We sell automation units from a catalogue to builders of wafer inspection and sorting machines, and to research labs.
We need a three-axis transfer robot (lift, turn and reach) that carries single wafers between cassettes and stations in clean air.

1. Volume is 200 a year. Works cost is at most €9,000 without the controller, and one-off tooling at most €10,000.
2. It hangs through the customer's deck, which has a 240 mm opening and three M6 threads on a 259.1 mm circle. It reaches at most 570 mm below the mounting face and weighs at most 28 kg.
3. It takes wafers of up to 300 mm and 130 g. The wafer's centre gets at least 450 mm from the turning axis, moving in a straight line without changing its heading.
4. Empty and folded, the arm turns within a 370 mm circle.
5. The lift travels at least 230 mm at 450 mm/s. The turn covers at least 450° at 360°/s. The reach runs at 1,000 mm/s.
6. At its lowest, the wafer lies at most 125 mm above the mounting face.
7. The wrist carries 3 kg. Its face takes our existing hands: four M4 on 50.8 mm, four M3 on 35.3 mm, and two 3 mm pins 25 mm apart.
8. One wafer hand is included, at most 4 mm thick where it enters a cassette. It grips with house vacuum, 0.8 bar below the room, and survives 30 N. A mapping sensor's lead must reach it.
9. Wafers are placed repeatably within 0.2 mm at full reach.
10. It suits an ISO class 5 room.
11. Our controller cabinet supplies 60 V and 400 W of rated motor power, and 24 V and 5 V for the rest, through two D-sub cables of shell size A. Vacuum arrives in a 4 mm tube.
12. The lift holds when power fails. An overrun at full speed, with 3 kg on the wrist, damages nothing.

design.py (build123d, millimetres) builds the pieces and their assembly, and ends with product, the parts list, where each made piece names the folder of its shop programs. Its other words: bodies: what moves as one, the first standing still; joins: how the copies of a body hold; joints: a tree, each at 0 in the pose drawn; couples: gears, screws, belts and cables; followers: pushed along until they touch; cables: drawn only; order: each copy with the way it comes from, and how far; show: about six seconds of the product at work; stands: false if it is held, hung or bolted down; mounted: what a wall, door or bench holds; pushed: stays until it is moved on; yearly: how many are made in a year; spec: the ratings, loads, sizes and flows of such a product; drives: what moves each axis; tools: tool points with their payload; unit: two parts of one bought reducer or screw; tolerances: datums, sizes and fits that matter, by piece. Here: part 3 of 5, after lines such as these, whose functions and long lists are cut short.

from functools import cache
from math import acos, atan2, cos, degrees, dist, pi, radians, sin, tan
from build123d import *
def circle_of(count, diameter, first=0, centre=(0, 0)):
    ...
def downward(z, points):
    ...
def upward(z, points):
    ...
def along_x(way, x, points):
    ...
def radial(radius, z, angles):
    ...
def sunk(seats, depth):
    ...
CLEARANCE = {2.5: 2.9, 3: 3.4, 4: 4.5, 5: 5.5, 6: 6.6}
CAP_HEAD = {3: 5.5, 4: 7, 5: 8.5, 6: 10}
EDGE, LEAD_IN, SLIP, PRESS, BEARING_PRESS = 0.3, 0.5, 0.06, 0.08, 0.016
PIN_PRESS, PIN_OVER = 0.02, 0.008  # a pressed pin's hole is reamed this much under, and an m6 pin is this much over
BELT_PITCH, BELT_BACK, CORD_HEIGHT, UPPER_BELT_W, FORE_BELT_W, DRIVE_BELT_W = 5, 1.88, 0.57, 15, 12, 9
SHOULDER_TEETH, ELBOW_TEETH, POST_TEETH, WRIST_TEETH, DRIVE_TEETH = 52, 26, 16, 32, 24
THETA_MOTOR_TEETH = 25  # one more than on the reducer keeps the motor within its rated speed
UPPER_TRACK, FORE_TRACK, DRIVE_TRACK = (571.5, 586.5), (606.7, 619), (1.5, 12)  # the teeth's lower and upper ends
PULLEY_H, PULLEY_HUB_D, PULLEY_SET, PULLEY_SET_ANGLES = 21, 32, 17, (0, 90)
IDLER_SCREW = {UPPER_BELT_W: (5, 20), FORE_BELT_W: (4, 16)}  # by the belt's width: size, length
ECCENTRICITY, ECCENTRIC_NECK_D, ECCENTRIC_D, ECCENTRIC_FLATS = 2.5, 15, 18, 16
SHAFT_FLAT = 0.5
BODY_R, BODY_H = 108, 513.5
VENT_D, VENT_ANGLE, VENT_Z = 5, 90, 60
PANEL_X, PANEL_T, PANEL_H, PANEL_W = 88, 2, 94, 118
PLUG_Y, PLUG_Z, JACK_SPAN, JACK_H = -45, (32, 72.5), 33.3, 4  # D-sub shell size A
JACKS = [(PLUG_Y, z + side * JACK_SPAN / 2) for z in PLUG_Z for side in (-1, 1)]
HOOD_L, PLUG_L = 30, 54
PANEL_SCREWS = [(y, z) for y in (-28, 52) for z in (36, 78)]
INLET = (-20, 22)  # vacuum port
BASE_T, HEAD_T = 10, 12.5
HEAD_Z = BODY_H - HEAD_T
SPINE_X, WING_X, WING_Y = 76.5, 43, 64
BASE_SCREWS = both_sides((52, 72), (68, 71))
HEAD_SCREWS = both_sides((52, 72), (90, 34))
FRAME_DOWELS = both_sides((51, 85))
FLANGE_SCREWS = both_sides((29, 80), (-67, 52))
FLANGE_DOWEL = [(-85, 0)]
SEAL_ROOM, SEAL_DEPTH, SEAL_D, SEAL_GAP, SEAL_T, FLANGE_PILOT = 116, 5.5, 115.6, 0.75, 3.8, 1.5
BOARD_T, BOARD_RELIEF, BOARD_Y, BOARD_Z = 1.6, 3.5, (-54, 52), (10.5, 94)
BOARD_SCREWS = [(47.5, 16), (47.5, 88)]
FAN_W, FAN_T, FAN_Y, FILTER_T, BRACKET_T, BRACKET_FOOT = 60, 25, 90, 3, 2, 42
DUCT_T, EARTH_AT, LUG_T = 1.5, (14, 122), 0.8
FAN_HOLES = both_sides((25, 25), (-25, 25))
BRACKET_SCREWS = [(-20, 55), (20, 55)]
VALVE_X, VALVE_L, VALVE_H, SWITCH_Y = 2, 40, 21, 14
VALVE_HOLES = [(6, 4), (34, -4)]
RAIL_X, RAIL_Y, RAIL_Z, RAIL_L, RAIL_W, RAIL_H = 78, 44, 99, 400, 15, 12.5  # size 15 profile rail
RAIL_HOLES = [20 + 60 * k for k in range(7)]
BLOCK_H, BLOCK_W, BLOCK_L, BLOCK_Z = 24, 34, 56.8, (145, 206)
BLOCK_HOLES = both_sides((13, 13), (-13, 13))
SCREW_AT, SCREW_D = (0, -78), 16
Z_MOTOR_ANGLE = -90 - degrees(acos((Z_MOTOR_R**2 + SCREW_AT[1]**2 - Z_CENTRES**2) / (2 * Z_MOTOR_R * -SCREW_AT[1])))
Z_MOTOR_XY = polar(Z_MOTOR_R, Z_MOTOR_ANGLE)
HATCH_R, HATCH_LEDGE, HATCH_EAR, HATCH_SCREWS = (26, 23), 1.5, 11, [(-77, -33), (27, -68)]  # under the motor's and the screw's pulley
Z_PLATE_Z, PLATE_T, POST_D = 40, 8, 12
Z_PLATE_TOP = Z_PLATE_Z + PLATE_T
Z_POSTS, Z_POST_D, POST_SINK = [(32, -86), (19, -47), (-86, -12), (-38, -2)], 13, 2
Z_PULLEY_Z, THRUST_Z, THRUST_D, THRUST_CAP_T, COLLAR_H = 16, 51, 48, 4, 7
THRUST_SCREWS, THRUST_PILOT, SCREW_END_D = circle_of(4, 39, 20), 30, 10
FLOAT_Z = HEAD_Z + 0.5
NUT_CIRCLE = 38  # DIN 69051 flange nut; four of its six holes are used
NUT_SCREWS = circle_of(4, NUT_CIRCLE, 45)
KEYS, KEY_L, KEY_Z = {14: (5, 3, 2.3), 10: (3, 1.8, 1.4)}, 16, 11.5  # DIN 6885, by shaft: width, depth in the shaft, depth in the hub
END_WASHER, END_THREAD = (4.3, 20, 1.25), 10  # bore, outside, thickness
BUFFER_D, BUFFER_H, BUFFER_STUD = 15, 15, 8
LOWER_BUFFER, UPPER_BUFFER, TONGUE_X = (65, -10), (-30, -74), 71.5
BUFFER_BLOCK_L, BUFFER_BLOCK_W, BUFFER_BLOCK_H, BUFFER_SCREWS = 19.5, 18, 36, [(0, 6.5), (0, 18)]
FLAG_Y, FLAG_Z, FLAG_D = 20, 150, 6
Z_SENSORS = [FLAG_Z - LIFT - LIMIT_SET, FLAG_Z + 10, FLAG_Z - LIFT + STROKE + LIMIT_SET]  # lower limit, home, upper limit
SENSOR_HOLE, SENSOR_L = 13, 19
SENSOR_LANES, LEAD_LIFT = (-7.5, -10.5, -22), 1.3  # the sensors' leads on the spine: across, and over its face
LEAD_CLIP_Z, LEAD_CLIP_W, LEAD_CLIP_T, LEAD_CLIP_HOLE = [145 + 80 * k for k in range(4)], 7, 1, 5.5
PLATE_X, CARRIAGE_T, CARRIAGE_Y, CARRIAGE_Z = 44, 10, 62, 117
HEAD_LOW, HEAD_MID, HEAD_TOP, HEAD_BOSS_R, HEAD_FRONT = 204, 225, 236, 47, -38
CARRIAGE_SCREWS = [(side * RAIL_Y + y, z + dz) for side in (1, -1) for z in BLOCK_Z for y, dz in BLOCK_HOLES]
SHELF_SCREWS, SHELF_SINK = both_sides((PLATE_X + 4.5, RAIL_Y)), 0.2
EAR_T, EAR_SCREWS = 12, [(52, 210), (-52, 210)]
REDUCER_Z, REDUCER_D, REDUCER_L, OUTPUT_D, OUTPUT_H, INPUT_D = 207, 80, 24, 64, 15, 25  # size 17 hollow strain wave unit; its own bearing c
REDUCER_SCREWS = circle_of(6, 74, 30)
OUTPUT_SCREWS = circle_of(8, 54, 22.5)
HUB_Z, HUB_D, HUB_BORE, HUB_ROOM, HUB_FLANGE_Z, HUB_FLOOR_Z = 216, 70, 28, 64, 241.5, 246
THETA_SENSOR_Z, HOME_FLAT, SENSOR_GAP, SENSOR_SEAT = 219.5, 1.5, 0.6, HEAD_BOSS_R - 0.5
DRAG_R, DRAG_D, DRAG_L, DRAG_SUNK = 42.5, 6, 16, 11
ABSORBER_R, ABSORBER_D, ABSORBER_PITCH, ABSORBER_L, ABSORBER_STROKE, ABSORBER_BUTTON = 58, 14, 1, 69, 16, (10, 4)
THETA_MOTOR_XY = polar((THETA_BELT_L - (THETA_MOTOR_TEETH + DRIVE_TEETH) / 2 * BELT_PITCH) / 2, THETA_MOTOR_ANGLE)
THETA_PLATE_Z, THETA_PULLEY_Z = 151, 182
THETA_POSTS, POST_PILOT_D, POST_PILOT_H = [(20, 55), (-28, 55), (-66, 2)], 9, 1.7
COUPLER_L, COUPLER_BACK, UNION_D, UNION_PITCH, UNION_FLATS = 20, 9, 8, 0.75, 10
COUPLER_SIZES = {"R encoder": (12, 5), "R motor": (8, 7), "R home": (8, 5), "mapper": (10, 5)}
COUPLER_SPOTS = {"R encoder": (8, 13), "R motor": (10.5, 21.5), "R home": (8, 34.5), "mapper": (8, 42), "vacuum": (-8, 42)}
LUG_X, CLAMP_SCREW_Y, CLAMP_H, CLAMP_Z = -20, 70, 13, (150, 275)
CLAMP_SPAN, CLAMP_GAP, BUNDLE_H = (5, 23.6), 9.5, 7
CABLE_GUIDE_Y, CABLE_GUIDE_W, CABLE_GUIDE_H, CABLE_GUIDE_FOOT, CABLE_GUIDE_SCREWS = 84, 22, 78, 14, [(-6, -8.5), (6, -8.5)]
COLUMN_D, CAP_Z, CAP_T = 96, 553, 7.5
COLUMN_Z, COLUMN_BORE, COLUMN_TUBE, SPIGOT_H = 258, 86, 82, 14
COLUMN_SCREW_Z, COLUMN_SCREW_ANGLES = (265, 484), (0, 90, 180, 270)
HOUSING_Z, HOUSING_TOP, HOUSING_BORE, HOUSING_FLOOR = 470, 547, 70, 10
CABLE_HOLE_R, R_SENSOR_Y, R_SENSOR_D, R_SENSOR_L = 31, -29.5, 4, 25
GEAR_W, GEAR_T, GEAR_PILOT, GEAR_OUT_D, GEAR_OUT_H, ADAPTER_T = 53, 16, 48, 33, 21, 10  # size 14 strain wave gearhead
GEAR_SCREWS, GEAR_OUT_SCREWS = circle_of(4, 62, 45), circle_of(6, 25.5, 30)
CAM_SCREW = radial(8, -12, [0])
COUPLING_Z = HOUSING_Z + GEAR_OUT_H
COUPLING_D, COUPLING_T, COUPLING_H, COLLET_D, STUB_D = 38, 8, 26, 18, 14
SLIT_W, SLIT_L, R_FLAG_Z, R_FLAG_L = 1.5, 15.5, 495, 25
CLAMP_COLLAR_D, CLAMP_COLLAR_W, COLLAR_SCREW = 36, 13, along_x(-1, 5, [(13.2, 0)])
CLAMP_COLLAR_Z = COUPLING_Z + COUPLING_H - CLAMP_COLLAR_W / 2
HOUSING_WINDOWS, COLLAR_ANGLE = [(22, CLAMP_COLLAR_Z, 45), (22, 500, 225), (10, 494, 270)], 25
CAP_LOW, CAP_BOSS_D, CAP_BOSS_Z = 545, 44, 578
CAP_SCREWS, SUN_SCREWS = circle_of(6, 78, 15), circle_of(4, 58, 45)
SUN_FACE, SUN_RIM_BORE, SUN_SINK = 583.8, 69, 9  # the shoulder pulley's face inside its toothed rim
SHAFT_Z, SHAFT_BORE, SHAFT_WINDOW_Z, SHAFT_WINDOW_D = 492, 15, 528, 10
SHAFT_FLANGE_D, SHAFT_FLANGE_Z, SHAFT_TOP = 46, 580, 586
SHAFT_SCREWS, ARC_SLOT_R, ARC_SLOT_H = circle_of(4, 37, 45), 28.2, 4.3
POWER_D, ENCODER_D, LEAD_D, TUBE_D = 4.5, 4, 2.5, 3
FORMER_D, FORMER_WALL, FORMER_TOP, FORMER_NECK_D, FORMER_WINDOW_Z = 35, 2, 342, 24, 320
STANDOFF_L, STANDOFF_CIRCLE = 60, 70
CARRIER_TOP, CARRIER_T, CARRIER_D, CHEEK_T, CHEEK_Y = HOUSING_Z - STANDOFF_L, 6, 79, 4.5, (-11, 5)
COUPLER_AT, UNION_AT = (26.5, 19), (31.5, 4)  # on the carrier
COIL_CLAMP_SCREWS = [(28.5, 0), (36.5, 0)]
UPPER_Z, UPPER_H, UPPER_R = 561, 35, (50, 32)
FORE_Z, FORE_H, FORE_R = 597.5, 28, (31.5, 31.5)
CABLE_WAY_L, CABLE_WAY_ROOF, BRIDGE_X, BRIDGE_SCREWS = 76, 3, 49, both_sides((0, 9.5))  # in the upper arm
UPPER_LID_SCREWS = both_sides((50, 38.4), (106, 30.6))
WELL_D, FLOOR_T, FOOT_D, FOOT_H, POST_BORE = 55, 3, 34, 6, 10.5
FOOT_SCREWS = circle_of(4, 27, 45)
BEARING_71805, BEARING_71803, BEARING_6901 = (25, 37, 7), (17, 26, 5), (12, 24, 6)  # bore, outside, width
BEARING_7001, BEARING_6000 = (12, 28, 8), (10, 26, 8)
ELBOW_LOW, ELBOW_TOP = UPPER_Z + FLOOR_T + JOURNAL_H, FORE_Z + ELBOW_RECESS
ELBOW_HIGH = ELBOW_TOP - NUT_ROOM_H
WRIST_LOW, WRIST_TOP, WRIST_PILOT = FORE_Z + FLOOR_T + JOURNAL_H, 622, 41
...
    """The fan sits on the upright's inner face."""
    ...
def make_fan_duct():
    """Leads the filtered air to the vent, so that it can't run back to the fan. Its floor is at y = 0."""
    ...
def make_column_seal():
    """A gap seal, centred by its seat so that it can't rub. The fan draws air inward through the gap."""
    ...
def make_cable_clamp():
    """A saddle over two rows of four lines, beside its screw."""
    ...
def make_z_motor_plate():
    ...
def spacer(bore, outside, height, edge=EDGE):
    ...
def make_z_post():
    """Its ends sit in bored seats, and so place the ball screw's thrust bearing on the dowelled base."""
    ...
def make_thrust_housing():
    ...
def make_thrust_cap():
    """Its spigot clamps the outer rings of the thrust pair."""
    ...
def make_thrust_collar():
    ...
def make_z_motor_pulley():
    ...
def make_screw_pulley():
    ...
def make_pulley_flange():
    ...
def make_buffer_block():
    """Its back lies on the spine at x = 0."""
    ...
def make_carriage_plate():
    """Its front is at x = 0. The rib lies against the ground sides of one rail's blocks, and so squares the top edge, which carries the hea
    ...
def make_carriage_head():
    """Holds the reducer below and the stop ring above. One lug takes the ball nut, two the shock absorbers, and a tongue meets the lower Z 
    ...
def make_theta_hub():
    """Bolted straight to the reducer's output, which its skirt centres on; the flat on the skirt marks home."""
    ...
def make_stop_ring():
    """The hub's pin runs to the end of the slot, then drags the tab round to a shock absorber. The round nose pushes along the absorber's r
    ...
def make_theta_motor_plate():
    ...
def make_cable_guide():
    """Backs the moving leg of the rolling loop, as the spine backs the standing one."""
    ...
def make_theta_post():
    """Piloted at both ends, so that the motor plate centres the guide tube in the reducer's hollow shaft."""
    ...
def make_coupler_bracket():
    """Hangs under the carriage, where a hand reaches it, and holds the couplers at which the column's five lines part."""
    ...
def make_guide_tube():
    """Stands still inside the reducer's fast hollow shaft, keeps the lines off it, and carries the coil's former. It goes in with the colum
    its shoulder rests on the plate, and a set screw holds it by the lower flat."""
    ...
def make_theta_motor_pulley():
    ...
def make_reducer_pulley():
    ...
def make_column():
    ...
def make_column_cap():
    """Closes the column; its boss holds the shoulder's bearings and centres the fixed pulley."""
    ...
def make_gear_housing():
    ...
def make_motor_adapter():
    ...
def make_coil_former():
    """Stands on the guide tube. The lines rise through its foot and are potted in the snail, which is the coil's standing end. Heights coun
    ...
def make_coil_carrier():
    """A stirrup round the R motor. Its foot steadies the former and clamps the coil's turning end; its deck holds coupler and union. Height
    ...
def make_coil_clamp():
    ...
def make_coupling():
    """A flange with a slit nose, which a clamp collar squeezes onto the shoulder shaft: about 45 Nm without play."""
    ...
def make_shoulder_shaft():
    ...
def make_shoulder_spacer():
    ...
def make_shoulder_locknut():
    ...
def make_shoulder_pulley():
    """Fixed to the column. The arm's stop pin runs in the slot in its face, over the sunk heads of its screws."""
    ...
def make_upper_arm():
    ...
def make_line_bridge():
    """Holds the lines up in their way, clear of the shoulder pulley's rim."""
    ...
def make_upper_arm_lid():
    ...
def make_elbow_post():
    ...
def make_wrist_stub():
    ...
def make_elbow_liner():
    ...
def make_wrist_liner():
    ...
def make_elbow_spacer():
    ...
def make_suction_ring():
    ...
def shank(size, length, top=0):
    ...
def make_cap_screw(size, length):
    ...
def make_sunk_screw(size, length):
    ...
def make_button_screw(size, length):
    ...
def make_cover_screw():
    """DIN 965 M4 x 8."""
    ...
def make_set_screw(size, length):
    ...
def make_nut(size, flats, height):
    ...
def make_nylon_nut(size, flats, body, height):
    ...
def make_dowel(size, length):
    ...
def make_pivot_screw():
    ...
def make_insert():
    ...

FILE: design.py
def make_standoff():
    with BuildPart() as standoff:
        pad(hexagon(7), 0, STANDOFF_L)
        turned(*shank(4, 6), (0, 0))
        drilled(downward(STANDOFF_L, [(0, 0)]), 4, 9)
    return standoff.part


def make_key(shaft):
    with BuildPart() as key:
        pad(key_outline(shaft), 0, KEYS[shaft][0], Plane.YZ)
    return key.part


def make_end_washer():
    return spacer(*END_WASHER, 0.1)


def make_clamp_collar():
    with BuildPart() as collar:
        sleeve(COLLET_D, CLAMP_COLLAR_D, -CLAMP_COLLAR_W / 2, CLAMP_COLLAR_W / 2, LEAD_IN)
        pocket(window(-SLIT_W / 2, SLIT_W / 2, 0, CLAMP_COLLAR_D), -CLAMP_COLLAR_W, CLAMP_COLLAR_W)
        holes(sunk(COLLAR_SCREW, -12), (9, 0), (9, 12), (CLEARANCE[5], 12), (CLEARANCE[5], 17), (5, 17), (5, 34))
    return collar.part


def make_e_clip():
    with BuildPart() as clip:
        pad(discs(16), 0, 1)
        pocket(discs(8), 0, 1)
        pocket(window(0, 8, -3.4, 3.4), 0, 1)
    return clip.part


def make_o_ring():
    with BuildPart() as ring:
        Torus(3.5, 0.5)
    return ring.part


def make_grommet(hole, length):
    with BuildPart() as grommet:
        turned((hole - 3, -length), (hole + 0.2, -length, LEAD_IN), (hole + 0.2, 0), (hole + 3, 0), (hole + 3, 1.2, LEAD_IN), (hole - 3, 1.2, LEAD_IN))
    return grommet.part


def make_clamp_pad():
    """4 thick when free; the lines squeeze it by 25 to 38%. Drawn flat as squeezed"""
    with BuildPart() as foam:
        pad(window(*CLAMP_SPAN, -4, 4), BUNDLE_H, CLAMP_GAP)
    return foam.part


def make_lead_clip():
    """Holds the upper limit's lead on the spine, clear of the carriage. The lead runs along x."""
    t, half = LEAD_CLIP_T, LEAD_CLIP_W / 2
    inner, outer, toe = LEAD_D / 2, LEAD_D / 2 + t, LEAD_CLIP_HOLE + half
    with BuildPart() as clip:
        pad(discs(2 * outer, [(0, LEAD_LIFT)]) & window(-outer, outer, 0, LEAD_LIFT + 2 * outer), -half, half, Plane.YZ)
        pad(outline((-outer, 0), (toe, 0), (toe, t), (outer, t), (outer, LEAD_LIFT), (-outer, LEAD_LIFT)), -half, half, Plane.YZ)
        pocket(strokes(2 * inner, [((0, -t), (0, LEAD_LIFT))]), -half, half, Plane.YZ)
        drilled(downward(t, [(0, LEAD_CLIP_HOLE)]), 3.2, t)
    return clip.part


def make_ring_terminal(size, length, barrel):
    with BuildPart() as lug:
        pad(discs(2 * size), 0, LUG_T)
        pad(window(-length, 0, -size / 2, size / 2), 0, LUG_T)
        pad(discs(barrel, [(0, barrel / 2 + 0.2)]), -length, -length / 2, Plane.YZ)
        drilled(downward(LUG_T, [(0, 0)]), size + 0.3, LUG_T)
    return lug.part


def race(size):
    """Bearings are drawn as two plain rings, without balls and shields"""
    return size[0] + 0.32 * (size[1] - size[0])


@cache
def make_inner_ring(size):
    return spacer(size[0], race(size), size[2], 0.2)


@cache
def make_outer_ring(size):
    with BuildPart() as ring:
        turned((race(size) + 0.5, 0), (size[1], 0, EDGE), (size[1], size[2], EDGE), (race(size) + 0.5, size[2]))
    return ring.part


# ---------------------------------------------------------------- Bought units


def servo_frame(width):
    half, corner = width / 2, width / 16
    return symmetric((-half, half - corner), (corner - half, half), (half - corner, half), (half, half - corner))


def servo_sockets(servo):
    """Middles of the plugs on a servo's +y side: power, encoder, brake."""
    width, length = servo[:2]
    braked = BRAKE_L * (servo == SERVO_200)
    return [(-width / 5, width / 2 + 4, -length / 2), (width / 5, width / 2 + 4, -length - braked - ENCODER_L / 2), (0, width / 2 + 4, -length - BRAKE_L / 2)]


def servo_section(servo, low, high, socket):
    """A length of a servo's body, fluted for its screws, with its keyed plug."""
    pad(servo_frame(servo[0]), low, high)
    pocket(discs(CAP_HEAD[servo[6]] + 2, circle_of(4, servo[5], 45)), low, min(high, -SERVO_FLANGE))
    x, y, z = servo_sockets(servo)[socket]
    pad(window(x - 5, x + 5, y - 5, y + 4, 1), z - 8, z + 8)


@cache
def make_servo_stator(servo):
    """The mounting face is at z = 0, and the shaft points up."""
    width, length, pilot, shaft, _, _, screw, _ = servo
    with BuildPart() as stator:
        servo_section(servo, -length, 0, 0)
        pad(discs(pilot - 0.03), 0, 2.5)
        pocket(discs(shaft + 0.1), -length, 2.5)
        pocket(discs(width / 2 + 1), 10 - length, -12)
        drilled(downward(0, servo_holes(servo)), CLEARANCE[screw], SERVO_FLANGE)
    return stator.part


@cache
def make_servo_rotor(servo):
    width, length, _, shaft, reach = servo[:5]
    with BuildPart() as rotor:
        turned((0, 0.5 - length), (shaft, 0.5 - length), (shaft, 10.1 - length), (width / 2, 10.1 - length), (width / 2, -12.1), (shaft, -12.1), (shaft, reach, LEAD_IN), (0, reach))
        if shaft in KEYS:
            keyway(shaft, reach + MOTOR_SHAFT_END - KEY_Z)
            tapped(downward(reach, [(0, 0)]), 4, END_THREAD)
        else:
            pocket(window(shaft / 2 - SHAFT_FLAT, shaft, -shaft, shaft), 6, reach)
    return rotor.part


@cache
def make_servo_encoder(servo):
    top = -servo[1] - BRAKE_L * (servo == SERVO_200)
    with BuildPart() as encoder:
        servo_section(servo, top - ENCODER_L, top, 1)
    return encoder.part


def make_servo_brake():
    with BuildPart() as brake:
        servo_section(SERVO_200, -SERVO_200[1] - BRAKE_L, -SERVO_200[1], 2)
    return brake.part


def make_theta_reducer_housing():
    with BuildPart() as housing:
        turned((INPUT_D + 0.1, -REDUCER_L), (84, -REDUCER_L, LEAD_IN), (84, -17), (REDUCER_D - 0.03, -17), (REDUCER_D - 0.03, 0, LEAD_IN), (OUTPUT_D + 0.1, 0),
               (OUTPUT_D + 0.1, -5), (68, -5), (68, -11), (OUTPUT_D + 0.1, -11), (OUTPUT_D + 0.1, -16), (INPUT_D + 0.1, -16))
        drilled(downward(0, REDUCER_SCREWS), CLEARANCE[3], REDUCER_L)
    return housing.part


def make_theta_reducer_output():
    outside = OUTPUT_D - 0.03
    with BuildPart() as output:
        turned((44, -15.5), (outside, -15.5), (outside, -10.95), (67.9, -10.95), (67.9, -5.05), (outside, -5.05), (outside, OUTPUT_H, LEAD_IN),
               (INPUT_D + 0.1, OUTPUT_H), (INPUT_D + 0.1, 5), (44, 5))
        drilled(downward(OUTPUT_H, OUTPUT_SCREWS), 3, 8)
    return output.part


def make_theta_wave_generator():
    low = THETA_PULLEY_Z - PULLEY_H - REDUCER_Z
    with BuildPart() as shaft:
        turned((19, low), (INPUT_D, low, LEAD_IN), (INPUT_D, -4), (43.5, -4), (43.5, 4.9), (INPUT_D, 4.9), (INPUT_D, OUTPUT_H), (19, OUTPUT_H))
        turned((19, -15.9), (30, -15.9), (30, -4), (19, -4))
        pocket(window(INPUT_D / 2 - SHAFT_FLAT, INPUT_D, -6, 6), low, low + 12)
    return shaft.part


def make_r_reducer_housing():
    with BuildPart() as housing:
        pad(window(-GEAR_W / 2, GEAR_W / 2, -GEAR_W / 2, GEAR_W / 2, 4), -GEAR_T, 0)
        turned((0, 0), (GEAR_PILOT - 0.03, 0), (GEAR_PILOT - 0.03, 18, LEAD_IN), (0, 18))
        holes(upward(-GEAR_T, [(0, 0)]), (38, 0), (38, 2.5), (36.5, 2.5), (36.5, 24), (41, 24), (41, 30), (GEAR_OUT_D + 0.1, 30), (GEAR_OUT_D + 0.1, 34))
        drilled(downward(0, GEAR_SCREWS), CLEARANCE[4], GEAR_T)
    return housing.part


def make_r_flexspline():
    """The cup and the output flange."""
    outside = GEAR_OUT_D - 0.03
    with BuildPart() as output:
        turned((35, -12), (36, -12), (36, 8.05), (40.9, 8.05), (40.9, 13.95), (outside, 13.95), (outside, GEAR_OUT_H, EDGE), (0, GEAR_OUT_H), (0, 7), (35, 7))
        drilled(downward(GEAR_OUT_H, GEAR_OUT_SCREWS), 4, 7)
    return output.part


def make_r_wave_generator():
    shaft = SERVO_100[3]
    with BuildPart() as cam:
        turned((shaft, -18, EDGE), (16, -18), (16, -10), (34.8, -10), (34.8, -4, EDGE), (shaft, -4))
        drilled(CAM_SCREW, 3, 5)
    return cam.part

def rail_section(play=0):
    half, top = RAIL_W / 2 + play, -RAIL_H - play
    return symmetric((top, half - 1), (top + 1, half), (-9.5 + play, half), (-8 + play, half - 1.5), (-6, half - 1.5), (-4.5, half), (0, half))


def make_rail():
    with BuildPart() as rail:
        pad(rail_section(), 0, RAIL_L)
        holes(along_x(1, -RAIL_H, [(0, z) for z in RAIL_HOLES]), (7.5, 0), (7.5, 5.3), (CLEARANCE[4], 5.3), (CLEARANCE[4], RAIL_H))
    return rail.part


def make_guide_block():
    with BuildPart() as block:
        pad(window(-BLOCK_H, -4.5, -BLOCK_W / 2, BLOCK_W / 2), -20, 20)
        pad(window(0.5 - BLOCK_H, -4.5, 0.3 - BLOCK_W / 2, BLOCK_W / 2 - 0.3, 1.5), -BLOCK_L / 2, BLOCK_L / 2)
        pocket(rail_section(0.04), -BLOCK_L / 2, BLOCK_L / 2)
        drilled(along_x(1, -BLOCK_H, BLOCK_HOLES), 4, 6)
    return block.part


def make_ball_screw():
    nut_z, thread_z, clip_z = THRUST_Z - COLLAR_H - 7, THRUST_Z + 2 * BEARING_7001[2], FLOAT_Z + BEARING_6000[2]
    with BuildPart() as screw:
        turned((0, Z_PULLEY_Z), (10, Z_PULLEY_Z, LEAD_IN), (10, nut_z), (12, nut_z, LEAD_IN), (12, thread_z), (SCREW_D, thread_z), (SCREW_D, FLOAT_Z - 1), (14, FLOAT_Z), (10, FLOAT_Z),
               (10, clip_z), (8, clip_z), (8, clip_z + 1.05), (10, clip_z + 1.05), (10, clip_z + 3, LEAD_IN), (0, clip_z + 3), base=Z_PULLEY_Z)
        keyway(SCREW_END_D, KEY_Z)
        tapped(upward(0, [(0, 0)]), 4, END_THREAD)
    return screw.part


def make_ball_nut():
    with BuildPart() as nut:
        turned((SCREW_D + 0.1, -57), (28, -57, LEAD_IN), (28, -10), (48, -10), (48, 0), (SCREW_D + 0.1, 0))
        pad(window(-25, 25, -20, 20), -57, 0, mode=Mode.INTERSECT)
        drilled(downward(0, NUT_SCREWS + circle_of(2, NUT_CIRCLE)), CLEARANCE[5], 10)
    return nut.part


def make_belt(wheels, width):
    """Its teeth are drawn on the free runs only"""
    tooth, loop, inside = belt_tooth(), wrapped(wheels, BELT_BACK), wrapped(wheels)
    with BuildPart() as belt:
        with BuildSketch():
            add(loop)
            add(inside, mode=Mode.SUBTRACT)
            for start, end in belt_spans(wheels):
                along = Plane(start, x_dir=(end - start).cross(Vector(0, 0, 1)), z_dir=(0, 0, 1)).location
                with Locations(*[along * Pos(0, s) for s in range(14, int((end - start).length) - 13, BELT_PITCH)]):
                    add(tooth)
        extrude(amount=width, dir=(0, 0, 1))
    return belt.part


def make_drive_belt(motor, driven, motor_teeth=DRIVE_TEETH):
    return make_belt([(*motor, pulley_d(motor_teeth) / 2), (*driven, pulley_d(DRIVE_TEETH) / 2)], DRIVE_BELT_W)


def make_buffer():
    with BuildPart() as buffer:
        turned(*shank(4, BUFFER_STUD), (BUFFER_D, 0), (BUFFER_D, BUFFER_H, 1), (0, BUFFER_H))
    return buffer.part


def make_shock_absorber():
    """The button's face is at z = 0. The rod moves only in an overrun, and is drawn in one with the body"""
    button_d, button_l = ABSORBER_BUTTON
    front = button_l + ABSORBER_STROKE
    end = front + ABSORBER_L
    with BuildPart() as absorber:
        turned((0, 0), (button_d, 0, LEAD_IN), (button_d, button_l), (4.8, button_l), (4.8, front), (ABSORBER_D, front, 0.8), (ABSORBER_D, end, 0.8), (0, end))
        for x in (-ABSORBER_D / 2, ABSORBER_D / 2 - 1):
            pocket(window(x, x + 1, -5, 5), end - 6, end)
    return absorber.part


def make_flat_sensor():
    """Lies on z = 0 with its sensing spot at the origin; its lead leaves toward -y."""
    with BuildPart() as sensor:
        pad(window(-4, 4, -SENSOR_L, 4, 1), 0, 8)
        holes(downward(8, [(0, -SENSOR_HOLE)]), (6, 0), (6, 2), (3.2, 2), (3.2, 8))
    return sensor.part


def make_barrel_sensor(diameter, length):
    with BuildPart() as sensor:
        turned((0, -length), (diameter, -length, EDGE), (diameter, 0, EDGE), (0, 0))
    return sensor.part


def make_fan():
    with BuildPart() as fan:
        pad(window(-FAN_W / 2, FAN_W / 2, -FAN_W / 2, FAN_W / 2, 4), 0, FAN_T)
        pocket(discs(FAN_W - 3), 0, FAN_T)
        pad(discs(26), 0, FAN_T - 1)
        pad(window(-FAN_W / 2, FAN_W / 2, -1.5, 1.5), 0, 2)
        pad(window(-1.5, 1.5, -FAN_W / 2, FAN_W / 2), 0, 2)
        with Locations((0, 0, FAN_T / 2 + 1)), PolarLocations(19, 7):
            Box(16, 18, 1, rotation=(58, 0, 0))
        drilled(downward(FAN_T, FAN_HOLES), CLEARANCE[4], FAN_T)
    return fan.part


def make_filter():
    """An open frame; the mat that lies in it is not drawn"""
    with BuildPart() as cassette:
        pad(window(-FAN_W / 2, FAN_W / 2, -FAN_W / 2, FAN_W / 2, 4), 0, FILTER_T)
        pocket(discs(FAN_W - 4), 0, FILTER_T)
        pad(window(-FAN_W / 2, FAN_W / 2, -1, 1), 0, 1)
        pad(window(-1, 1, -FAN_W / 2, FAN_W / 2), 0, 1)
        drilled(downward(FILTER_T, FAN_HOLES), CLEARANCE[4], FILTER_T)
    return cassette.part


def inline_body():
    """A block with a push-in port at each end and two screw holes."""
    height = INLET[1] - BASE_T
    pad(window(0, VALVE_L, -8, 8, 1), 0, VALVE_H)
    pad(discs(9, [(0, height)]), -4, VALVE_L + 4, Plane.YZ)
    pocket(discs(2, [(0, height)]), -4, VALVE_L + 4, Plane.YZ)
    drilled(downward(VALVE_H, VALVE_HOLES), 3.2, VALVE_H)


def make_valve():
    with BuildPart() as valve:
        inline_body()
        pad(window(11, 29, -7, 7, 2), VALVE_H, VALVE_H + 15)
    return valve.part


def make_vacuum_switch():
    with BuildPart() as switch:
        inline_body()
        pad(window(13, 29, -5, 5, 1), VALVE_H, VALVE_H + 14)
    return switch.part


def make_push_in_fitting():
    with BuildPart() as fitting:
        pad(hexagon(8), 0, 5)
        turned((0, -3.5), (5, -3.5, EDGE), (5, 0), (7.8, 0), (7.8, 12), (6, 12), (6, 13), (7.8, 13), (7.8, 14), (0, 14))
        holes(downward(14, [(0, 0)]), (4.1, 0), (4.1, 10), (2.5, 10), (2.5, 18))
    return fitting.part


def make_tube_union():
    """Its hexagon lies on a panel at z = 0, and its thread goes through."""
    with BuildPart() as union:
        sleeve(TUBE_D, UNION_D, -COUPLER_BACK, COUPLER_L - COUPLER_BACK)
        pad(hexagon(UNION_FLATS) - discs(TUBE_D), -3, 0)
    return union.part


@cache
def make_coupler(name):
    """A socket that snaps into a panel at z = 0, and its keyed and latched plug, drawn in one"""
    (x, y), end, catch = (size / 2 for size in COUPLER_SIZES[name]), COUPLER_L - COUPLER_BACK, BRACKET_T + 0.1
    with BuildPart() as coupler:
        pad(window(-x, x, -y, y, 0.5), 0, end)
        pad(window(-x - 1.5, x + 1.5, -y, y, 0.5), -1.2, 0)
        pad(window(0.6 - x, x - 0.6, 0.5 - y, y - 0.5, 0.5), -COUPLER_BACK, 0)
        for s in (1, -1):
            pad(outline((s * x, catch), (s * (x + 0.7), catch), (s * x, catch + 4)), -1.5, 1.5, Plane.XZ)
            pocket(outline(*[(s * (x - inset), z) for inset, z in ((0, 0.3), (0, 0.8), (0.7, 0.8), (0.7, end - 2), (1.5, end - 2), (1.5, 0.3))]), -y, y, Plane.XZ)
    return coupler.part


@cache
def make_header(length, width):
    """A keyed header on the board; its plug pulls off, but is drawn in one with it"""
    with BuildPart() as header:
        pad(window(-length / 2, length / 2, -width / 2, width / 2), 0, 7)
        pad(window(0.6 - length / 2, length / 2 - 0.6, 0.6 - width / 2, width / 2 - 0.6), 7, HEADER_H)
        pad(window(-1, 1, 0, width / 2), 7, HEADER_H)
    return header.part


def make_board():
    with BuildPart() as board:
        pad(window(-BOARD_Y[1], -BOARD_Y[0], *BOARD_Z, 1), 0, BOARD_T)
        pocket(window(-INLET[0] - 7, -INLET[0] + 7, 0, INLET[1] + 7, 2), 0, BOARD_T)
        drilled(downward(BOARD_T, [(-y, z) for y, z in BOARD_SCREWS]), 3.2, BOARD_T)
        drilled(downward(BOARD_T, [(-y, z) for y, z in JACKS]), BOARD_LOCK_D, BOARD_T)
        motor_pins = [(x - VH_OFFSET, y + VH_PITCH * (k - 1.5)) for x, y in MOTOR_HEADERS.values() for k in range(4)]
        earth_pins = circle_of(2, VH_PITCH, 90, (EARTH_HEADER[0] - VH_OFFSET, EARTH_HEADER[1]))
        drilled(downward(BOARD_T, motor_pins + earth_pins), 1.7, BOARD_T)  # JST VH
    return board.part


def make_dsub_socket():
    """Two soldered board locks earth its shell."""
    height = PANEL_X - SPINE_X
    with BuildPart() as socket:
        pad(window(-19.6, 19.6, -6.25, 6.25, 1), 0, height)
        pad(d_shell(), height, height + 5.9)
        pad(discs(BOARD_LOCK_D - 0.2, circle_of(2, JACK_SPAN)), -BOARD_T - 1.5, 0)
        drilled(downward(height, circle_of(2, JACK_SPAN)), 3, 6)
    return socket.part


def make_jack_post():
    with BuildPart() as jack:
        pad(hexagon(4.75), 0, JACK_H)
        turned(*shank(3, 6), (0, 0))
        drilled(downward(JACK_H, [(0, 0)]), 3, 3.5)
    return jack.part


# ---------------------------------------------------------------- Bought parts outside


def hood():
    """A moulded D-sub plug, its face at z = 0 and its cable along +z."""
    pad(outline((-20, 0), (20, 0), (20, HOOD_L, 2), (11, HOOD_L), (7, HOOD_L + 8), (-7, HOOD_L + 8), (-11, HOOD_L), (-20, HOOD_L, 2)), -8, 8, Plane.XZ)
    pad(window(-20, 20, -8, 8, 3), 0, PLUG_L, mode=Mode.INTERSECT)
    for y in (-8, 7.4):
        pocket(window(-11, 11, 5, HOOD_L - 3, 2), y, y + 0.6, Plane.XZ)
    pad(discs(9), HOOD_L, PLUG_L)
    for z in range(HOOD_L + 10, PLUG_L, 4):
        pad(window(-6.5, 6.5, -6, 6, 3), z - 0.5, z + 2)
    pad(d_shell(0.6), -5.6, 0)
    pocket(d_shell(0.05), -5.6, 0)


def make_thumbscrew():
    with BuildPart() as screw:
        turned(*shank(3, 3, HOOD_L), (6, HOOD_L), (6, PLUG_L - 12), (6.8, PLUG_L - 11), (6.8, PLUG_L, LEAD_IN), (0, PLUG_L))
        pocket(window(-4, 4, -0.5, 0.5), PLUG_L - 1.5, PLUG_L)
    return screw.part


def make_dsub_plug():
    with BuildPart() as plug:
        hood()
        drilled(downward(HOOD_L, circle_of(2, JACK_SPAN)), 3.2, HOOD_L)
    return plug.part


def make_controller_plug():
    screw = make_thumbscrew()
    with BuildPart() as plug:
        hood()
        with Locations(*circle_of(2, JACK_SPAN)):
            add(screw)
    return plug.part


def make_barb_elbow():
    with BuildPart() as elbow:
        pad(hexagon(7), 0, 2)
        turned((0, -2.6), (5, -2.6, EDGE), (5, 0), (6.8, 0), (6.8, BARB_H + 3, LEAD_IN), (0, BARB_H + 3))
        pad(discs(2.6, [(0, BARB_H)]), -10, 0, Plane.YZ)
        pocket(discs(1.6, [(0, BARB_H)]), -10, 0, Plane.YZ)
        pocket(discs(2.2), -2.6, BARB_H + 1)
    return elbow.part


def make_mapper_plug():
    with BuildPart() as plug:
        pad(window(-4, 4, -2.5, 2.5, 0.5), 0, 10)
        pad(window(-1, 1, -3.3, 0), 1, 7)
        drilled(upward(0, [(-2.5, 0), (0, 0), (2.5, 0)]), 1.4, 5)
    return plug.part


# ---------------------------------------------------------------- Assembly

FLIP = Rot(180, 0, 0)
PULLEYS = [Pos(*Z_MOTOR_XY, Z_PULLEY_Z) * Rot(0, 0, Z_MOTOR_ANGLE - 90), Pos(*SCREW_AT, Z_PULLEY_Z) * Rot(0, 0, -90),
           THETA_MOTOR * Pos(0, 0, THETA_PULLEY_Z - THETA_PLATE_Z) * Rot(0, 0, 180) * FLIP, Pos(0, 0, THETA_PULLEY_Z) * Rot(0, 0, -110) * FLIP]
PULLEY_SHAFTS = (SERVO_200[3], SCREW_END_D, SERVO_100[3], INPUT_D)
# A pulley's first set screw bears on the key or the flat, its second on the round
PULLEY_SCREWS = [place * seat for place, shaft in zip(PULLEYS, PULLEY_SHAFTS)
                 for angle, proud in zip(PULLEY_SET_ANGLES, (KEYS[shaft][0] - KEYS[shaft][1] if shaft in KEYS else -SHAFT_FLAT, 0))
                 for seat in radial(shaft / 2 + proud + 5, PULLEY_SET, [angle])]
KEY_SEATS = [place * Pos(shaft / 2 - KEYS[shaft][1], 0, KEY_Z) for place, shaft in zip(PULLEYS, PULLEY_SHAFTS[:2])]
SHAFT_ENDS = [PULLEYS[0] * Pos(0, 0, MOTOR_SHAFT_END) * FLIP, PULLEYS[1] * FLIP]
FLANGE_SEATS = [Pos(), Pos(0, 0, sum(DRIVE_TRACK)) * FLIP]
BELT_INSET = (sum(DRIVE_TRACK) - DRIVE_BELT_W) / 2
THRUST_PAIR = [Pos(*SCREW_AT, THRUST_Z + k * BEARING_7001[2]) for k in (0, 1)]
SHOULDER_PAIR = [Pos(0, 0, z) for z in (CAP_LOW, CAP_BOSS_Z - BEARING_71805[2])]
ARM_PAIRS = [ON_POST * Pos(0, 0, z) for z in (ELBOW_LOW, ELBOW_HIGH - BEARING_71803[2])] + [ON_STUB * Pos(0, 0, z) for z in (WRIST_LOW, WRIST_TOP - BEARING_71803[2])]
ON_PANEL = Plane.YZ.offset(PANEL_X).location
SOCKETS = [ON_PANEL * Pos(PLUG_Y, z) * Rot(0, 0, -90) for z in PLUG_Z]
CLAMPS = [Plane((WING_X, y, z), x_dir=(0, 1, 0), z_dir=(-1, 0, 0)).location for y, z in WING_CLAMPS]
CLAMPS += [Plane.YZ.offset(LUG_X).location * Pos(CLAMP_SCREW_Y, THETA_PLATE_Z + PLATE_T / 2)]
THETA_SENSOR = radial(HUB_D / 2 + SENSOR_GAP, THETA_SENSOR_Z, [90])[0] * FLIP
R_SENSOR_Z = R_FLAG_Z - 2 - SENSOR_GAP
SENSOR_LOCK = ON_COLUMN * radial(R_SENSOR_D / 2 - R_SENSOR_Y + 6, HOUSING_Z + HOUSING_FLOOR / 2, [-90])[0]
COUPLERS = {name: Pos(0, 0, THETA_PLATE_Z) * ON_COUPLER_BRACKET * Pos(x, 0, z) * Rot(-90, 0, 0) for name, (x, z) in COUPLER_SPOTS.items()}
DECK_COUPLERS = {name: ON_CARRIER * Pos(*spot, CARRIER_TOP) * Rot(0, 0, 90) * FLIP for name, spot in (("mapper", COUPLER_AT), ("vacuum", UNION_AT))}
ON_COIL_CLAMP, ON_PIVOT = ON_CARRIER * COIL_CLAMP_SEAT, Pos(0, 0, FORMER_TOP)
ON_BRIDGE = ON_UPPER * Pos(0, 0, UPPER_Z - BRACKET_T) * BRIDGE_SEAT
IDLER_SCREWS = [place * Pos(ECCENTRICITY, 0, eccentric_head(width)[1]) * FLIP for place, width in zip(IDLERS, IDLER_SCREW)]
ON_CAM = R_MOTOR * Pos(0, 0, GEAR_T + ADAPTER_T)
ON_COUPLING = ON_UPPER * Pos(0, 0, COUPLING_Z) * Rot(0, 0, 180)
ON_COLLAR = ON_COLUMN * Pos(0, 0, CLAMP_COLLAR_Z) * Rot(0, 0, COLLAR_ANGLE)
ON_MOUNT = ON_HAND * Pos(0, 0, WRIST_Z)
ON_FORK = ON_MOUNT * Pos(0, 0, MOUNT_REBATE - BLADE_T)
ON_HAND_LUG = ON_MOUNT * Pos(*HAND_LUG_AT) * Rot(0, 0, HAND_LUG_ANGLE)

if __name__ == "__main__":
    rail, block, clamp, flange, buffer = make_rail(), make_guide_block(), make_cable_clamp(), make_pulley_flange(), make_buffer()
    z_post, theta_post, foam, absorber, ring = make_z_post(), make_theta_post(), make_clamp_pad(), make_shock_absorber(), make_suction_ring()
    union, insert, standoff, lead_clip = make_tube_union(), make_insert(), make_standoff(), make_lead_clip()
    socket, jack, plug, far_plug, thumbscrew = make_dsub_socket(), make_jack_post(), make_dsub_plug(), make_controller_plug(), make_thumbscrew()
    flat_sensor, washer, fitting, cover_screw = make_flat_sensor(), make_end_washer(), make_push_in_fitting(), make_cover_screw()
    assembly = Compound(children=[
        Pos(0, 0, 0) * make_base_plate(),  # Base plate-1
        Pos(0, 0, 0) * make_hatch_lid(),  # Hatch lid-1
        *[seat * make_sunk_screw(3, 8) for seat in upward(0, HATCH_SCREWS)],  # Hatch screw
        Pos(0, 0, 0) * make_spine(),  # Spine-1
        Pos(0, 0, HEAD_Z) * make_head_plate(),  # Head plate-1
        Pos(0, 0, BODY_H) * make_top_flange(),  # Top flange-1
        Pos(0, 0, BODY_H - SEAL_DEPTH) * make_column_seal(),  # Column seal-1
        Pos(0, 0, 0) * make_cover(),  # Cover-1
        *[seat * cover_screw for seat in sunk(COVER_SEATS, -0.3)],  # Cover screw
        *[seat * make_cap_screw(6, 16) for seat in upward(6.2, BASE_SCREWS)],  # Base screw
        *[seat * make_cap_screw(6, 20) for seat in downward(BODY_H - 6.5, HEAD_SCREWS)],  # Head plate screw
        *[seat * make_cap_screw(5, 20) for seat in upward(HEAD_Z, FLANGE_SCREWS)],  # Flange screw
        *[seat * make_dowel(5, 16) for seat in upward(BASE_T + 8, FRAME_DOWELS) + downward(HEAD_Z - 8, FRAME_DOWELS) + downward(BODY_H - 8, FLANGE_DOWEL)],  # Frame dowel

        ON_PANEL * make_connector_plate(),  # Connector plate-1
        *[seat * make_button_screw(3, 8) for seat in along_x(-1, PANEL_X + PANEL_T, PANEL_SCREWS)],  # Panel screw
        ON_BOARD * make_board(),  # Distribution board-1
        *[seat * make_button_screw(3, 8) for seat in along_x(1, SPINE_X - BOARD_T, BOARD_SCREWS)],  # Board screw
        SOCKETS[1] * Pos(0, 0, SPINE_X - PANEL_X) * socket,  # Power socket-1
        SOCKETS[0] * Pos(0, 0, SPINE_X - PANEL_X) * socket,  # Signal socket-1
        *[seat * jack for seat in along_x(-1, PANEL_X + PANEL_T, JACKS)],  # Jack post
        *[place * Pos(0, 0, PANEL_T + JACK_H) * plug for place in SOCKETS],  # Cable plug
        *[seat * thumbscrew for seat in along_x(-1, PANEL_X + PANEL_T + JACK_H, JACKS)],  # Plug thumbscrew
        *[place * far_plug for place in FAR_PLUGS],  # Controller plug
        *[ON_BOARD * seat * make_header(15.8, 8.5) for seat in [Pos(*at, BOARD_T) * Rot(0, 0, 90) for at in MOTOR_HEADERS.values()]],  # Motor connector
        *[ON_BOARD * seat * make_header(11.9, 4.5) for seat in downward(BOARD_T, ENCODER_HEADERS.values())],  # Encoder connector
        *[ON_BOARD * seat * make_header(7.9, 4.5) for seat in downward(BOARD_T, SENSOR_HEADERS.values())],  # Sensor connector
        *[ON_BOARD * seat * make_header(5.9, 4.5) for seat in downward(BOARD_T, SUPPLY_HEADERS.values())],  # Supply connector
        ON_BOARD * Pos(*MAPPER_HEADER, BOARD_T) * make_header(9.9, 4.5),  # Mapper connector-1
        ON_BOARD * Pos(*BRAKE_HEADER, BOARD_T) * make_header(9.7, 5.8),  # Brake connector-1
        ON_BOARD * Pos(*EARTH_HEADER, BOARD_T) * Rot(0, 0, 90) * make_header(7.9, 8.5),  # Earth connector-1
        along_x(1, SPINE_X, [EARTH_AT])[0] * make_ring_terminal(4, 12, 3.6),  # Earth lug-1
        along_x(1, SPINE_X - LUG_T, [EARTH_AT])[0] * make_cap_screw(4, 8),  # Earth screw-1
        *[seat * fitting for seat in along_x(-1, PANEL_X, [INLET]) + along_x(1, SPINE_X + BOARD_RELIEF, [INLET])],  # Push-in fitting
        Pos(VALVE_X, INLET[0], BASE_T) * make_valve(),  # Vacuum valve-1
        Pos(VALVE_X, SWITCH_Y, BASE_T) * make_vacuum_switch(),  # Vacuum sensor-1
        *[Pos(VALVE_X + x, row + y, BASE_T + VALVE_H) * make_cap_screw(3, 30) for row in (INLET[0], SWITCH_Y) for x, y in VALVE_HOLES],  # Valve screw
        Pos(0, FAN_Y, BASE_T) * make_fan_bracket(),  # Fan bracket-1
        ON_FAN * make_fan(),  # Fan-1
        ON_FAN * Pos(0, 0, -BRACKET_T - FILTER_T) * make_filter(),  # Fan filter-1
        Pos(0, FAN_Y + BRACKET_T + FILTER_T, VENT_Z) * make_fan_duct(),  # Fan duct-1
        *[ON_FAN * seat * make_button_screw(4, 35) for seat in upward(-BRACKET_T - FILTER_T - DUCT_T, FAN_HOLES)],  # Fan screw
        *[ON_FAN * seat * make_nut(4, 7, 3.2) for seat in downward(FAN_T, FAN_HOLES)],  # Fan nut
        *[seat * make_cap_screw(4, 10) for seat in downward(BASE_T + BRACKET_T, BRACKET_SCREWS)],  # Bracket screw
        *[place * clamp for place in CLAMPS],  # Cable clamp
        *[place * foam for place in CLAMPS + sunk([ON_COIL_CLAMP], CLAMP_GAP)],  # Clamp pad
        *[place * Pos(0, 0, CLAMP_H) * make_cap_screw(4, 20) for place in CLAMPS],  # Cable clamp screw

        *[Pos(RAIL_X, y, RAIL_Z) * rail for y in (RAIL_Y, -RAIL_Y)],  # Guide rail
        *[seat * make_cap_screw(4, 16) for seat in along_x(1, RAIL_X - RAIL_H + 5.3, RAIL_SCREWS)],  # Rail screw
        *[Pos(RAIL_X, y, z) * block for z in BLOCK_Z for y in (RAIL_Y, -RAIL_Y)],  # Guide block
        *[seat * flat_sensor for seat in along_x(1, SPINE_X, [(FLAG_Y, z) for z in Z_SENSORS])],  # Z sensor
        *[seat * make_button_screw(3, 12) for seat in along_x(1, SPINE_X - 6, SENSOR_SCREWS)],  # Sensor screw
        *[seat * lead_clip for seat in along_x(1, SPINE_X, [(SENSOR_LANES[2], z) for z in LEAD_CLIP_Z])],  # Lead clip
        *[seat * make_button_screw(3, 6) for seat in along_x(1, SPINE_X - LEAD_CLIP_T, LEAD_CLIP_SCREWS)],  # Lead clip screw
        ON_BUFFER_BLOCK * make_buffer_block(),  # Buffer block-1
        *[ON_BUFFER_BLOCK * seat * make_cap_screw(5, 25) for seat in along_x(1, 5.5 - BUFFER_BLOCK_L, BUFFER_SCREWS)],  # Buffer block screw
        *[seat * buffer for seat in downward(LOWER_BUFFER_Z, [LOWER_BUFFER]) + upward(HEAD_Z, [UPPER_BUFFER])],  # Buffer
        Pos(0, 0, Z_PLATE_Z) * make_z_motor_plate(),  # Z motor plate-1
        *[seat * z_post for seat in downward(BASE_T - POST_SINK, Z_POSTS)],  # Z post
        *[seat * make_cap_screw(5, 45) for seat in downward(Z_PLATE_TOP - POST_SINK, Z_POSTS)],  # Z post screw
        Z_MOTOR * make_servo_stator(SERVO_200),  # Z motor stator-1
        Z_MOTOR * make_servo_rotor(SERVO_200),  # Z motor rotor-1
        Z_MOTOR * make_servo_brake(),  # Z brake-1
        Z_MOTOR * make_servo_encoder(SERVO_200),  # Z encoder-1
        *[Z_MOTOR * seat * make_cap_screw(5, 22) for seat in upward(-SERVO_FLANGE, servo_holes(SERVO_200))],  # Z motor screw
        *[Z_MOTOR * seat * make_nylon_nut(5, 8, 4.7, 6.2) for seat in downward(PLATE_T, servo_holes(SERVO_200))],  # Z motor nut
        PULLEYS[0] * make_z_motor_pulley(),  # Z motor pulley-1
        PULLEYS[1] * make_screw_pulley(),  # Screw pulley-1
        PULLEYS[2] * make_theta_motor_pulley(),  # Theta motor pulley-1
        PULLEYS[3] * make_reducer_pulley(),  # Reducer pulley-1
        *[place * seat * flange for place in PULLEYS[::2] for seat in FLANGE_SEATS],  # Pulley flange
        *[seat * make_set_screw(4, 5) for seat in PULLEY_SCREWS],  # Pulley set screw
        KEY_SEATS[0] * make_key(SERVO_200[3]),  # Z motor key-1
        KEY_SEATS[1] * make_key(SCREW_END_D),  # Ball screw key-1
        *[end * washer for end in SHAFT_ENDS],  # End washer
        *[end * Pos(0, 0, END_WASHER[2]) * make_button_screw(4, 10) for end in SHAFT_ENDS],  # End screw
        Pos(0, 0, Z_PULLEY_Z + BELT_INSET) * make_drive_belt(Z_MOTOR_XY, SCREW_AT),  # Z belt-1
        Pos(*SCREW_AT, Z_PLATE_TOP) * make_thrust_housing(),  # Thrust housing-1
        Pos(*SCREW_AT, THRUST_Z + 2 * BEARING_7001[2]) * make_thrust_cap(),  # Thrust cap-1
        *[ON_SCREW * seat * make_cap_screw(4, 30) for seat in downward(THRUST_Z + 2 * BEARING_7001[2] + THRUST_CAP_T, THRUST_SCREWS)],  # Thrust housing screw
        *[place * make_inner_ring(BEARING_7001) for place in THRUST_PAIR],  # Thrust bearing inner
        *[place * make_outer_ring(BEARING_7001) for place in THRUST_PAIR],  # Thrust bearing outer
        Pos(*SCREW_AT, THRUST_Z - COLLAR_H) * make_thrust_collar(),  # Thrust collar-1
        Pos(*SCREW_AT, THRUST_Z - COLLAR_H - 6) * make_nut(12, 18, 6),  # Thrust nut-1
        PULLEYS[1] * make_ball_screw(),  # Ball screw-1
        Pos(*SCREW_AT, HEAD_MID) * make_ball_nut(),  # Ball nut-1
        *[ON_SCREW * seat * make_cap_screw(5, 20) for seat in upward(HEAD_MID - 10, NUT_SCREWS)],  # Ball nut screw
        Pos(*SCREW_AT, FLOAT_Z) * make_inner_ring(BEARING_6000),  # Floating bearing inner-1
        Pos(*SCREW_AT, FLOAT_Z) * make_outer_ring(BEARING_6000),  # Floating bearing outer-1
        Pos(*SCREW_AT, FLOAT_Z + BEARING_6000[2]) * make_e_clip(),  # E-clip-1

        Pos(PLATE_X, 0, CARRIAGE_Z) * make_carriage_plate(),  # Carriage plate-1

        *[seat * make_cap_screw(4, 10) for seat in along_x(1, PLATE_X + 4.5, CARRIAGE_SCREWS)],  # Block screw
        along_x(-1, SPINE_X - 29, [(FLAG_Y, FLAG_Z)])[0] * make_dowel(FLAG_D, 20),  # Z flag pin-1
        Pos(0, 0, HEAD_LOW) * make_carriage_head(),  # Carriage head-1
        *[seat * make_sunk_screw(4, 20) for seat in downward(HEAD_TOP - SHELF_SINK, SHELF_SCREWS)],  # Shelf screw
        *[seat * make_cap_screw(5, 20) for seat in along_x(1, PLATE_X - EAR_T, EAR_SCREWS)],  # Ear screw
        Pos(0, 0, REDUCER_Z) * make_theta_reducer_housing(),  # Theta reducer housing-1
        Pos(0, 0, REDUCER_Z) * ON_COLUMN * make_theta_reducer_output(),  # Theta reducer output-1
        Pos(0, 0, REDUCER_Z) * Rot(0, 0, -110) * make_theta_wave_generator(),  # Theta wave generator-1
        *[seat * make_cap_screw(3, 30) for seat in upward(REDUCER_Z - REDUCER_L, REDUCER_SCREWS)],  # Theta reducer screw
        Pos(0, 0, HEAD_TOP) * make_stop_ring(),  # Stop ring-1
        *[seat * absorber for seat in sunk(STOP_SEATS, ABSORBER_SET)],  # Shock absorber
        *[seat * make_nut(ABSORBER_D, 17, 5) for seat in STOP_SEATS],  # Absorber nut
        Pos(0, 0, HUB_Z) * ON_COLUMN * make_theta_hub(),  # Theta hub-1
        ON_COLUMN * Pos(*DRAG_AT, HUB_FLANGE_Z + DRAG_SUNK - DRAG_L) * make_dowel(DRAG_D + PIN_OVER, DRAG_L),  # Drag pin-1
        *[ON_COLUMN * seat * make_cap_screw(3, 30) for seat in downward(HUB_FLOOR_Z, OUTPUT_SCREWS)],  # Theta hub screw
        Pos(0, 0, THETA_PLATE_Z) * make_theta_motor_plate(),  # Theta motor plate-1
        *[seat * theta_post for seat in downward(THETA_PLATE_Z + PLATE_T, THETA_POSTS)],  # Theta post
        *[seat * make_cap_screw(5, 80) for seat in upward(THETA_PLATE_Z, THETA_POSTS)],  # Theta post screw
        Pos(0, 0, THETA_PLATE_Z) * ON_FORMER * make_guide_tube(),  # Guide tube-1
        Pos(0, 0, THETA_PLATE_Z) * sunk(GUIDE_LOCK, -8)[0] * make_set_screw(3, 8),  # Guide set screw-1
        Pos(0, 0, THETA_PLATE_Z) * ON_COUPLER_BRACKET * make_coupler_bracket(),  # Coupler bracket-1
        *[Pos(0, 0, THETA_PLATE_Z) * ON_COUPLER_BRACKET * seat * make_button_screw(3, 8) for seat in downward(BRACKET_T, CABLE_GUIDE_SCREWS)],  # Coupler bracket screw
        COUPLERS["R motor"] * make_coupler("R motor"),  # Motor coupler-1
        COUPLERS["R encoder"] * make_coupler("R encoder"),  # Encoder coupler-1
        COUPLERS["R home"] * make_coupler("R home"),  # Sensor coupler-1
        ON_CABLE_GUIDE * Pos(0, 0, THETA_PLATE_Z + PLATE_T) * make_cable_guide(),  # Cable guide-1
        *[ON_CABLE_GUIDE * seat * make_button_screw(3, 8) for seat in downward(THETA_PLATE_Z + PLATE_T + BRACKET_T, CABLE_GUIDE_SCREWS)],  # Cable guide screw
        *[place * make_servo_stator(SERVO_100) for place in (THETA_MOTOR, R_MOTOR)],  # Servo stator
        *[place * make_servo_rotor(SERVO_100) for place in (THETA_MOTOR * Rot(0, 0, 180), R_MOTOR)],  # Servo rotor
        *[place * make_servo_encoder(SERVO_100) for place in (THETA_MOTOR, R_MOTOR)],  # Servo encoder
        *[THETA_MOTOR * seat * make_cap_screw(4, 20) for seat in upward(-SERVO_FLANGE, servo_holes(SERVO_100))],  # Theta motor screw
        *[THETA_MOTOR * seat * make_nylon_nut(4, 7, 3.2, 5) for seat in downward(PLATE_T, servo_holes(SERVO_100))],  # Theta motor nut
        *[R_MOTOR * seat * make_cap_screw(4, 14) for seat in upward(-SERVO_FLANGE, servo_holes(SERVO_100))],  # R motor screw
        Pos(0, 0, THETA_PULLEY_Z - BELT_INSET - DRIVE_BELT_W) * make_drive_belt(THETA_MOTOR_XY, (0, 0), THETA_MOTOR_TEETH),  # Theta belt-1
        THETA_SENSOR * make_barrel_sensor(5, 20),  # Home sensor-1
        radial(SENSOR_SEAT, THETA_SENSOR_Z, [90])[0] * make_nut(5, 8, 2.5),  # Sensor nut-1

        Pos(0, 0, COLUMN_Z) * ON_COLUMN * make_column(),  # Column-1
        *[ON_COLUMN * seat * make_sunk_screw(4, 12) for z in COLUMN_SCREW_Z for seat in radial(COLUMN_D / 2 - 0.4, z, COLUMN_SCREW_ANGLES)],  # Column screw
        Pos(0, 0, CAP_LOW) * ON_COLUMN * make_column_cap(),  # Column cap-1
        *[ON_COLUMN * seat * make_cap_screw(4, 16) for seat in downward(CAP_Z + CAP_T - 4.5, CAP_SCREWS)],  # Column cap screw
        Pos(0, 0, HOUSING_Z) * ON_COLUMN * make_gear_housing(),  # Gear housing-1
        ON_COLUMN * Pos(0, R_SENSOR_Y, R_SENSOR_Z) * make_barrel_sensor(R_SENSOR_D, R_SENSOR_L),  # R home sensor-1
        SENSOR_LOCK * make_set_screw(3, 6),  # Sensor set screw-1
        *[places["mapper"] * make_coupler("mapper") for places in (DECK_COUPLERS, COUPLERS)],  # Mapper coupler
        *[places["vacuum"] * union for places in (DECK_COUPLERS, COUPLERS)],  # Tube union
        *[places["vacuum"] * Pos(0, 0, t) * make_nut(UNION_D, UNION_FLATS, 3) for places, t in ((DECK_COUPLERS, CARRIER_T), (COUPLERS, BRACKET_T))],  # Union nut
        *[ON_COLUMN * seat * standoff for seat in upward(HOUSING_Z, circle_of(2, STANDOFF_CIRCLE))],  # Standoff
        ON_CARRIER * make_coil_carrier(),  # Coil carrier-1
        *[ON_COLUMN * seat * make_cap_screw(4, 12) for seat in upward(CARRIER_TOP - CARRIER_T, circle_of(2, STANDOFF_CIRCLE))],  # Carrier screw
        ON_FORMER * make_coil_former(),  # Coil former-1
        ON_PIVOT * make_pivot_screw(),  # Pivot screw-1
        ON_COIL_CLAMP * make_coil_clamp(),  # Coil clamp-1
        *[ON_COIL_CLAMP * seat * make_button_screw(3, 8) for seat in downward(BRACKET_T, COIL_CLAMP_SCREWS)],  # Coil clamp screw
        *[place * insert for place in [ON_COIL_CLAMP * seat for seat in downward(0, COIL_CLAMP_SCREWS)] + [ON_PIVOT]],  # Insert
        Pos(0, 0, HOUSING_Z) * ON_COLUMN * make_r_reducer_housing(),  # R reducer housing-1
        Pos(0, 0, HOUSING_Z) * ON_UPPER * make_r_flexspline(),  # R flexspline-1
        ON_CAM * make_r_wave_generator(),  # R wave generator-1
        ON_CAM * sunk(CAM_SCREW, 1.5)[0] * make_set_screw(3, 3),  # Generator set screw-1
        R_MOTOR * Rot(0, 0, -45) * make_motor_adapter(),  # Motor adapter-1
        *[ON_COLUMN * seat * make_cap_screw(4, 35) for seat in upward(HOUSING_Z - GEAR_T - ADAPTER_T, GEAR_SCREWS)],  # R reducer screw
        ON_COUPLING * make_coupling(),  # Coupling-1
        *[ON_COUPLING * seat * make_cap_screw(4, 14) for seat in downward(COUPLING_T, GEAR_OUT_SCREWS)],  # Coupling screw
        ON_COLLAR * make_clamp_collar(),  # Clamp collar-1
        ON_COLLAR * COLLAR_SCREW[0] * make_cap_screw(5, 16),  # Collar screw-1
        ON_UPPER * radial(STUB_D / 2 - SHAFT_FLAT + R_FLAG_L, R_FLAG_Z, [0])[0] * make_set_screw(4, R_FLAG_L),  # R flag pin-1
        Pos(0, 0, SHAFT_Z) * ON_UPPER * make_shoulder_shaft(),  # Shoulder shaft-1
        ON_UPPER * radial(11, SHAFT_WINDOW_Z, [180])[0] * make_grommet(SHAFT_WINDOW_D, 5.5),  # Grommet-1
        *[ON_UPPER * seat * make_cap_screw(4, 8) for seat in upward(SHAFT_FLANGE_Z + 3, SHAFT_SCREWS)],  # Shaft screw
        *[place * make_inner_ring(BEARING_71805) for place in SHOULDER_PAIR],  # Shoulder bearing inner
        *[place * make_outer_ring(BEARING_71805) for place in SHOULDER_PAIR],  # Shoulder bearing outer
        Pos(0, 0, CAP_LOW + BEARING_71805[2]) * make_shoulder_spacer(),  # Shoulder spacer-1
        Pos(0, 0, CAP_LOW) * FLIP * make_shoulder_locknut(),  # Shoulder locknut-1
        Pos(0, 0, CAP_Z + CAP_T) * ON_COLUMN * make_shoulder_pulley(),  # Shoulder pulley-1
        *[ON_COLUMN * seat * make_cap_screw(4, 25) for seat in downward(SUN_FACE - SUN_SINK, SUN_SCREWS)],  # Shoulder pulley screw
        ON_UPPER * Pos(-ARC_SLOT_R, 0, SHAFT_FLANGE_Z) * make_dowel(5, 12),  # Shoulder stop pin-1

        ON_UPPER * Pos(0, 0, UPPER_Z) * make_upper_arm(),  # Upper arm-1
        ON_UPPER * Pos(0, 0, UPPER_Z) * make_upper_arm_lid(),  # Upper arm lid-1
        *[ON_UPPER * seat * make_sunk_screw(2.5, 8) for seat in upward(UPPER_Z, UPPER_LID_SCREWS)],  # Upper lid screw
        ON_UPPER * Pos(0, 0, UPPER_BELT_Z) * make_belt(UPPER_WHEELS, UPPER_BELT_W),  # Upper arm belt-1
        ON_BRIDGE * make_line_bridge(),  # Line bridge-1
        *[ON_BRIDGE * seat * make_button_screw(2.5, 6) for seat in upward(0, BRIDGE_SCREWS)],  # Bridge screw
        ON_POST * Pos(0, 0, UPPER_Z + FLOOR_T) * make_elbow_post(),  # Elbow post-1
        ON_STUB * Pos(0, 0, FORE_Z + FLOOR_T) * make_wrist_stub(),  # Wrist stub-1
        ON_POST * Pos(0, 0, POST_TOP) * make_elbow_liner(),  # Elbow liner-1
        ON_STUB * Pos(0, 0, STUB_TOP) * make_wrist_liner(),  # Wrist liner-1
        *[place * seat * make_sunk_screw(3, 8) for place, z in ((ON_POST, UPPER_Z), (ON_STUB, FORE_Z)) for seat in upward(z, FOOT_SCREWS)],  # Foot screw
        *[place * make_inner_ring(BEARING_71803) for place in ARM_PAIRS],  # Arm bearing inner
        *[place * make_outer_ring(BEARING_71803) for place in ARM_PAIRS],  # Arm bearing outer
        ARM_PAIRS[0] * Pos(0, 0, BEARING_71803[2]) * make_elbow_spacer(),  # Elbow spacer-1
